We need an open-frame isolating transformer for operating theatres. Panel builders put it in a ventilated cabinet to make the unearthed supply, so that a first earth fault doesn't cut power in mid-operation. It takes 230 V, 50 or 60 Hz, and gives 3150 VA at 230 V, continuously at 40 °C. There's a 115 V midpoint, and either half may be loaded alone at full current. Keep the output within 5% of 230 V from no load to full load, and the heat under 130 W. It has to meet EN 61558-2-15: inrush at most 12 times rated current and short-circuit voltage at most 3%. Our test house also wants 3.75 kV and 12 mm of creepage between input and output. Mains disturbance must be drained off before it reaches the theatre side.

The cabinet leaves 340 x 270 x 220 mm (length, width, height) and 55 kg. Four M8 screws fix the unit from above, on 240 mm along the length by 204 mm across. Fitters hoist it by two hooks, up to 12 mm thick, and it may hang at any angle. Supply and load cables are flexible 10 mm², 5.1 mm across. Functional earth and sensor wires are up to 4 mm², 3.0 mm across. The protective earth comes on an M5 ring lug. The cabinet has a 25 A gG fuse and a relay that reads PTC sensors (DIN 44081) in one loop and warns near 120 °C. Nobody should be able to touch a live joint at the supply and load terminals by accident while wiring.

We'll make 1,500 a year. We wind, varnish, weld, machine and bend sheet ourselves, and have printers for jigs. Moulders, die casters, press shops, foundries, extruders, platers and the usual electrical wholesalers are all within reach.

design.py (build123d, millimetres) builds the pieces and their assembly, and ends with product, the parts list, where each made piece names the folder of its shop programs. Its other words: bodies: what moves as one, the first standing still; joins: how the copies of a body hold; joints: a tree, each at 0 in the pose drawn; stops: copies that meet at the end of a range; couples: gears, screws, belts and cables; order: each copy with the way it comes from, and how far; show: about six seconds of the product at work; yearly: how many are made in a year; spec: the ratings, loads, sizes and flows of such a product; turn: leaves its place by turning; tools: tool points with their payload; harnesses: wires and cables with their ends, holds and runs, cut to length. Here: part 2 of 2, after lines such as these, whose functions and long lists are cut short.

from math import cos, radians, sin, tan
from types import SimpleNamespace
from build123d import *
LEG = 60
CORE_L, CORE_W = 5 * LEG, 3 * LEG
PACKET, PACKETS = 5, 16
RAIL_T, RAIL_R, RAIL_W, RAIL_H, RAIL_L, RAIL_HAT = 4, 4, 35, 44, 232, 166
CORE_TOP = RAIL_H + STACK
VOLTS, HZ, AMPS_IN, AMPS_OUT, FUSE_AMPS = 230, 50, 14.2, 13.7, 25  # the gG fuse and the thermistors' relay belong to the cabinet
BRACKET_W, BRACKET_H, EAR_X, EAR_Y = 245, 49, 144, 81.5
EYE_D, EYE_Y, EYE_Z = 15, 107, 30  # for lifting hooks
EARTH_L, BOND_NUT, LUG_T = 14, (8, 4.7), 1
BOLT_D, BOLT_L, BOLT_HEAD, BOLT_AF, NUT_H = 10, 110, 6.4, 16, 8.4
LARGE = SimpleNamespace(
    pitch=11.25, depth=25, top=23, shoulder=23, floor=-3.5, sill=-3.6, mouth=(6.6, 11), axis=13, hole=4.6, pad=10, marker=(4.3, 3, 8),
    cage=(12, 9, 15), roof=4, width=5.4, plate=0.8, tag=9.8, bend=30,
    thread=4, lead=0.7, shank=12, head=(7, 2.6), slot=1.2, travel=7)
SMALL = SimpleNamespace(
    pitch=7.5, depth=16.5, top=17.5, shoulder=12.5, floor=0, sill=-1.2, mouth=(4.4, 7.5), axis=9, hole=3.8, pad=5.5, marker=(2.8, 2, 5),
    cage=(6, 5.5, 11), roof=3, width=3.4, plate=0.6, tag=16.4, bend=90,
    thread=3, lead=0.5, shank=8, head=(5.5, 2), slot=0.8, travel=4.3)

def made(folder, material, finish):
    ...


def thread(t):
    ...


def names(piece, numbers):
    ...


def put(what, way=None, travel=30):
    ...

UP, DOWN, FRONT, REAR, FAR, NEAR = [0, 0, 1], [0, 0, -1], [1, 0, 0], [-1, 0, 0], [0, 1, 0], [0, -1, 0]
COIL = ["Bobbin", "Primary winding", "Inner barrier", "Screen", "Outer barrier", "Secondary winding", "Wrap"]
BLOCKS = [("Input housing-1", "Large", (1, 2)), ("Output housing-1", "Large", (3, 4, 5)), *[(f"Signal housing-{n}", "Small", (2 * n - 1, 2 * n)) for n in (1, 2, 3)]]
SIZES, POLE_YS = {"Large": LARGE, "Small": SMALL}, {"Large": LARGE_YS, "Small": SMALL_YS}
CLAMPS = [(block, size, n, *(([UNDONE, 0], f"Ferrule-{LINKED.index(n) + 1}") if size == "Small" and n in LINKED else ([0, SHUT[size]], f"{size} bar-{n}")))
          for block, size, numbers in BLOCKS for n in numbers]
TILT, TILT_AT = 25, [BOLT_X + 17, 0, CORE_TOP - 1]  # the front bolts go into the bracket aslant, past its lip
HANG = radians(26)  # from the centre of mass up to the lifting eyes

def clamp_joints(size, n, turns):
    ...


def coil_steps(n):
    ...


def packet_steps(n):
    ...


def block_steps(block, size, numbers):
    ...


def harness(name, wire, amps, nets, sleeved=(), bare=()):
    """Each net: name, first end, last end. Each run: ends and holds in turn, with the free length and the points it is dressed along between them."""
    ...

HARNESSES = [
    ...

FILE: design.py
    harness("Sensor link", "0.75 mm2 silicone black", 0.01, [("ST 2", "link 4", "link 5")],
            bare=[["link 4", 48, [146, 3, 171], [148, 1, 164], [147, 3.5, 158], [147, 11.5, 158], [148, 14, 164], [146, 12, 171], "link 5"]]),
]

product = {
    "name": "Medical isolation transformer 3150 VA",
    "yearly": 1500,
    "pieces": {
        "Foot rail": made("foot_rail", "mild steel S235", "zinc steel"),
        "Core U": made("core_u", "electrical steel M400-50A", "steel"),
        "Core I": made("core_i", "electrical steel M400-50A", "steel"),
        "Bobbin": made("bobbin", "PA6-GF30 V0", "white plastic"),
        "Primary winding": made("primary", "copper winding", "copper"),
        "Inner barrier": made("inner_barrier", "insulation winding", "#e8dfc0 plastic"),
        "Screen": made("screen", "copper winding", "copper"),
        "Outer barrier": made("outer_barrier", "insulation winding", "#e8dfc0 plastic"),
        "Secondary winding": made("secondary", "copper winding", "copper"),
        "Wrap": made("wrap", "insulation winding", "#26262a plastic"),  # woven polyester tape
        "Wedge": made("wedge", "G10 laminate", "#c9d1a5 plastic"),
        "Bracket": made("bracket", "structural steel S355", "zinc steel"),  # the cold-forming grade S355MC, which bends this tightly
        "Sole plate": made("sole_plate", "structural steel S355", "zinc steel"),
        "Earth strap": made("earth_strap", "galvanised steel DX51D", "zinc steel"),
        "Label": made("label", "polyester film", "white plastic"),
        "Rear sleeve": made("rear_sleeve", "filament-wound GRP", "#c9d1a5 plastic"),
        "Front sleeve": made("front_sleeve", "filament-wound GRP", "#c9d1a5 plastic"),
        "Fibre washer": made("fibre_washer", "G10 laminate", "black plastic"),
        "Input housing": made("input_housing", "PA6 V0", "#f7941e plastic"),
        "Output housing": made("output_housing", "PA6 V0", "#a9a9ae plastic"),
        "Signal housing": made("signal_housing", "PA6 V0", "#f7941e plastic"),
        "Input hood": made("input_hood", "PA6 V0", "#f7941e plastic"),
        "Output hood": made("output_hood", "PA6 V0", "#a9a9ae plastic"),
        "Large cage": made("large_cage", "free-cutting steel 11SMnPb30", "zinc steel"),
        "Small cage": made("small_cage", "free-cutting steel 11SMnPb30", "zinc steel"),
        "Large pressure plate": made("large_plate", "steel DC01", "zinc steel"),
        "Small pressure plate": made("small_plate", "steel DC01", "zinc steel"),
        "Large bar": made("large_bar", "copper ETP", "tin"),
        "Small bar": made("small_bar", "copper ETP", "tin"),
        "Large plug": made("large_plug", "PA6 V0", "#a9a9ae plastic"),
        "Small plug": made("small_plug", "PA6 V0", "#f7941e plastic"),
        "Large screw": {"bought": "slotted cheese head screw ISO 1207 M4x12", "material": "steel", "finish": "zinc steel", "grams": 2, "threads": thread(LARGE)},
        "Small screw": {"bought": "slotted cheese head screw ISO 1207 M3x8", "material": "steel", "finish": "zinc steel", "grams": 0.7, "threads": thread(SMALL)},
        "Thermistor": {"bought": "PTC thermistor 120 C, DIN 44081, epoxy bead with leads", "material": "cast epoxy", "finish": "grey plastic", "grams": 1},
        "Sensor sleeve": {"bought": "silicone-coated glass sleeving 3 mm, wall 0.5, 7 kV", "material": "fabric", "finish": "black rubber", "grams": 0.4},
        "Joint sleeve": {"bought": "acrylic-coated glass sleeving 12 mm, 4 kV", "material": "fabric", "finish": "black rubber", "grams": 2},
        "Ferrule": {"bought": "wire end ferrule 0.75 mm2 x 10, DIN 46228-4", "material": "copper, tinned", "finish": "black plastic", "grams": 0.1},
        "Core bolt": {"bought": "ISO4017 M10x110"},
        "Washer": {"bought": "large or penny washer ISO7093 M10, 30 x 2.5, zinc steel", "material": "mild steel", "finish": "zinc steel", "grams": 12},
        "Lock washer": {"bought": "spring lock washer M10, DIN 127 B, 10.2 x 18.1 x 2.2", "material": "zinc steel", "finish": "zinc steel", "grams": 2.5},
        "Nut": {"bought": "ISO4032 M10"},
        "Earth screw": {"bought": "ISO7045 M5x14"},
        "Earth washer": {"bought": "ISO7089 M5"},
        "Earth lock washer": {"bought": "spring lock washer M5, DIN 127 B, 5.1 x 9.2 x 1.2", "material": "zinc steel", "finish": "zinc steel", "grams": 0.4},
        "Toothed washer": {"bought": "toothed lock washer M5, DIN 6797 A, 5.3 x 10 x 0.6", "material": "zinc steel", "finish": "zinc steel", "grams": 0.2},
        "Bond screw": {"bought": "ISO7045 M5x14"},
        "Bond nut": {"bought": "ISO4032 M5"},
    },
    "bodies": {"frame": [], **{f"{size} {piece} {n}": [f"{size} {piece}-{n}"] for _, size, n, *_ in CLAMPS for piece in ("screw", "pressure plate")}},
    "joins": [
        *[[f"{outer}-{n}", f"{inner}-{n}", "glue"] for n in (1, 2) for inner, outer in [*zip(COIL, COIL[1:]), ("Wrap", "Sensor sleeve"), ("Sensor sleeve", "Thermistor")]],
        *[[f"Wedge-{k + 1}", on, "glue"] for k in range(8) for on in (f"Bobbin-{k // 4 + 1}", f"Core U-{PACKETS if k % 4 < 2 else 1}")],
        *[[f"Core U-{n}", f"Core U-{n + 1}", "glue"] for n in range(1, PACKETS)],
        *[[f"Core I-{n}", f"Core U-{n}", "glue"] for n in range(1, PACKETS + 1)],
        ["Joint sleeve-1", "Bracket-1", "glue"],  # a bead of silicone, which also seals both its ends
        ["Earth strap-1", f"Core U-{PACKETS // 2}", "weld"],  # one TIG seam down the strap's bare front edge, across all the sheets
        *[[f"Sole plate-{n}", "Bracket-1", "weld"] for n in (1, 2)],  # at both ends and along the front edge
        ["Label-1", "Bracket-1", "glue"],  # self-adhesive
        *[[block, "Bracket-1", "snap"] for block, *_ in BLOCKS],
        *[[f"{side} hood-1", f"{side} housing-1", "snap"] for side in ("Input", "Output")],  # and a bead of silicone adhesive, which holds a hood whose tongue breaks
        *[[f"{size} plug-{n}", block, "weld"] for block, size, numbers in BLOCKS for n in numbers],  # ultrasonic
    ],
    "joints": [joint for _, size, n, turns, _ in CLAMPS for joint in clamp_joints(size, n, turns)],
    # Each screw stands between the two legs of its pressure plate, and takes it along both ways
    "couples": [{"follows": f"{size} plate {n}", "drive": f"{size} clamp {n}", "ratio": SIZES[size].lead / 360,
                 "between": [f"{size} pressure plate-{n}", f"{size} screw-{n}"]} for _, size, n, *_ in CLAMPS],
    "stops": [{"joint": f"{size} clamp {n}", "at": at, "between": [f"{size} pressure plate-{n}", other]}
              for block, size, n, turns, seat in CLAMPS for at, other in zip(turns, (block, seat))],
    "order": [
        coil_steps(1), coil_steps(2),
        put("Core U-1"), put("@coil 1", FRONT, CORE_L), put("@coil 2", FRONT, CORE_L), packet_steps(1)[1],
        *[step for n in range(2, PACKETS + 1) for step in packet_steps(n)],
        put(names("Wedge", (1, 3, 5, 7)), FRONT, CORE_W), put(names("Wedge", (2, 4, 6, 8)), REAR, CORE_W),
        put(names("Foot rail", (1, 2)), DOWN, RAIL_H),
        put(names("Rear sleeve", (1, 2)) + names("Front sleeve", (1, 2)), UP, BOLT_L),
        *[{"group": f"bolt {n}", "steps": [put(f"Core bolt-{n}"), put(f"Washer-{n}", DOWN, 2 * LEG), put(f"Fibre washer-{n}", DOWN, 2 * LEG)]} for n in range(1, 5)],
        {"group": "bracket", "steps": [put("Bracket-1"), put(names("Sole plate", (1, 2)), REAR, LEG), *[{**put(f"@bolt {n}", [sin(radians(TILT)), 0, cos(radians(TILT))], 2 * LEG),
                                                            "turn": {"at": TILT_AT, "axis": [0, 1, 0], "angle": TILT}} for n in (3, 4)]]},
        put("@bolt 1", UP, 2 * LEG), put("@bolt 2", UP, 2 * LEG), put("@bracket", UP, 2 * LEG),
        put(names("Washer", range(5, 9)), DOWN), put(names("Lock washer", range(1, 5)), DOWN), put(names("Nut", range(1, 5)), DOWN),
        put("Earth strap-1", FAR, LEG), put("Toothed washer-1", DOWN), put("Bond screw-1", DOWN),
        put(names("Toothed washer", (2, 3)), FAR), put(names("Bond screw", (2, 3)), FAR),
        put("Label-1", UP),
        *[step for block in BLOCKS for step in block_steps(*block)],
        put(names("Ferrule", (1, 2)), FRONT),  # they come crimped on the link, and go in while their screws are open
        *[put(copy, FRONT) for copy in ("Toothed washer-7", "Earth washer-1", "Earth washer-2", "Earth lock washer-1", "Earth screw-1")],
        # Here the leads are dressed, braced with silicone and soldered
        put("Toothed washer-4", UP, EARTH_L), put("Bond nut-1", UP, EARTH_L),
        *[{"put": names(*pair), "path": [[0, -9, 0], [0, 0, -RAIL_H]]} for pair in (("Toothed washer", (5, 6)), ("Bond nut", (2, 3)))],
        put(["Input hood-1", "Output hood-1"], FRONT), put("Joint sleeve-1", NEAR, LEG),
    ],
    "harnesses": HARNESSES,
    "show": [{"move": {f"{size} clamp {n}": turns[end] for _, size, n, turns, _ in CLAMPS if turns[1]}, "seconds": 3} for end in (1, 0)],
    "spec": {"volts": VOLTS, "amps": AMPS_OUT, "hz": HZ, "watts": 3150, "watts_lost": 110, "ka": 0.6, "cooling": "AN", "ip": 0,
             "size": [300, 245, 200], "grams": 50000,
             "swap": {"pull": UP, "grip": "Bracket-1", "live": False, "tools": True},
             "loads": [{"on": "Bracket-1", "newtons": 250, "way": way, "at": [EAR_X, y, CORE_TOP + EYE_Z + EYE_D / 2]}
                       for way in (UP, [cos(HANG), 0, sin(HANG)]) for y in (-EYE_Y, EYE_Y)],  # lifted level, or hanging from both eyes
             "mates": [["Foot rail-1", "holes 204"], ["Foot rail-2", "holes 204"], ["Bobbin-1", "UI bobbin 180"], ["Core U-1", "UI core 180"]]},
}
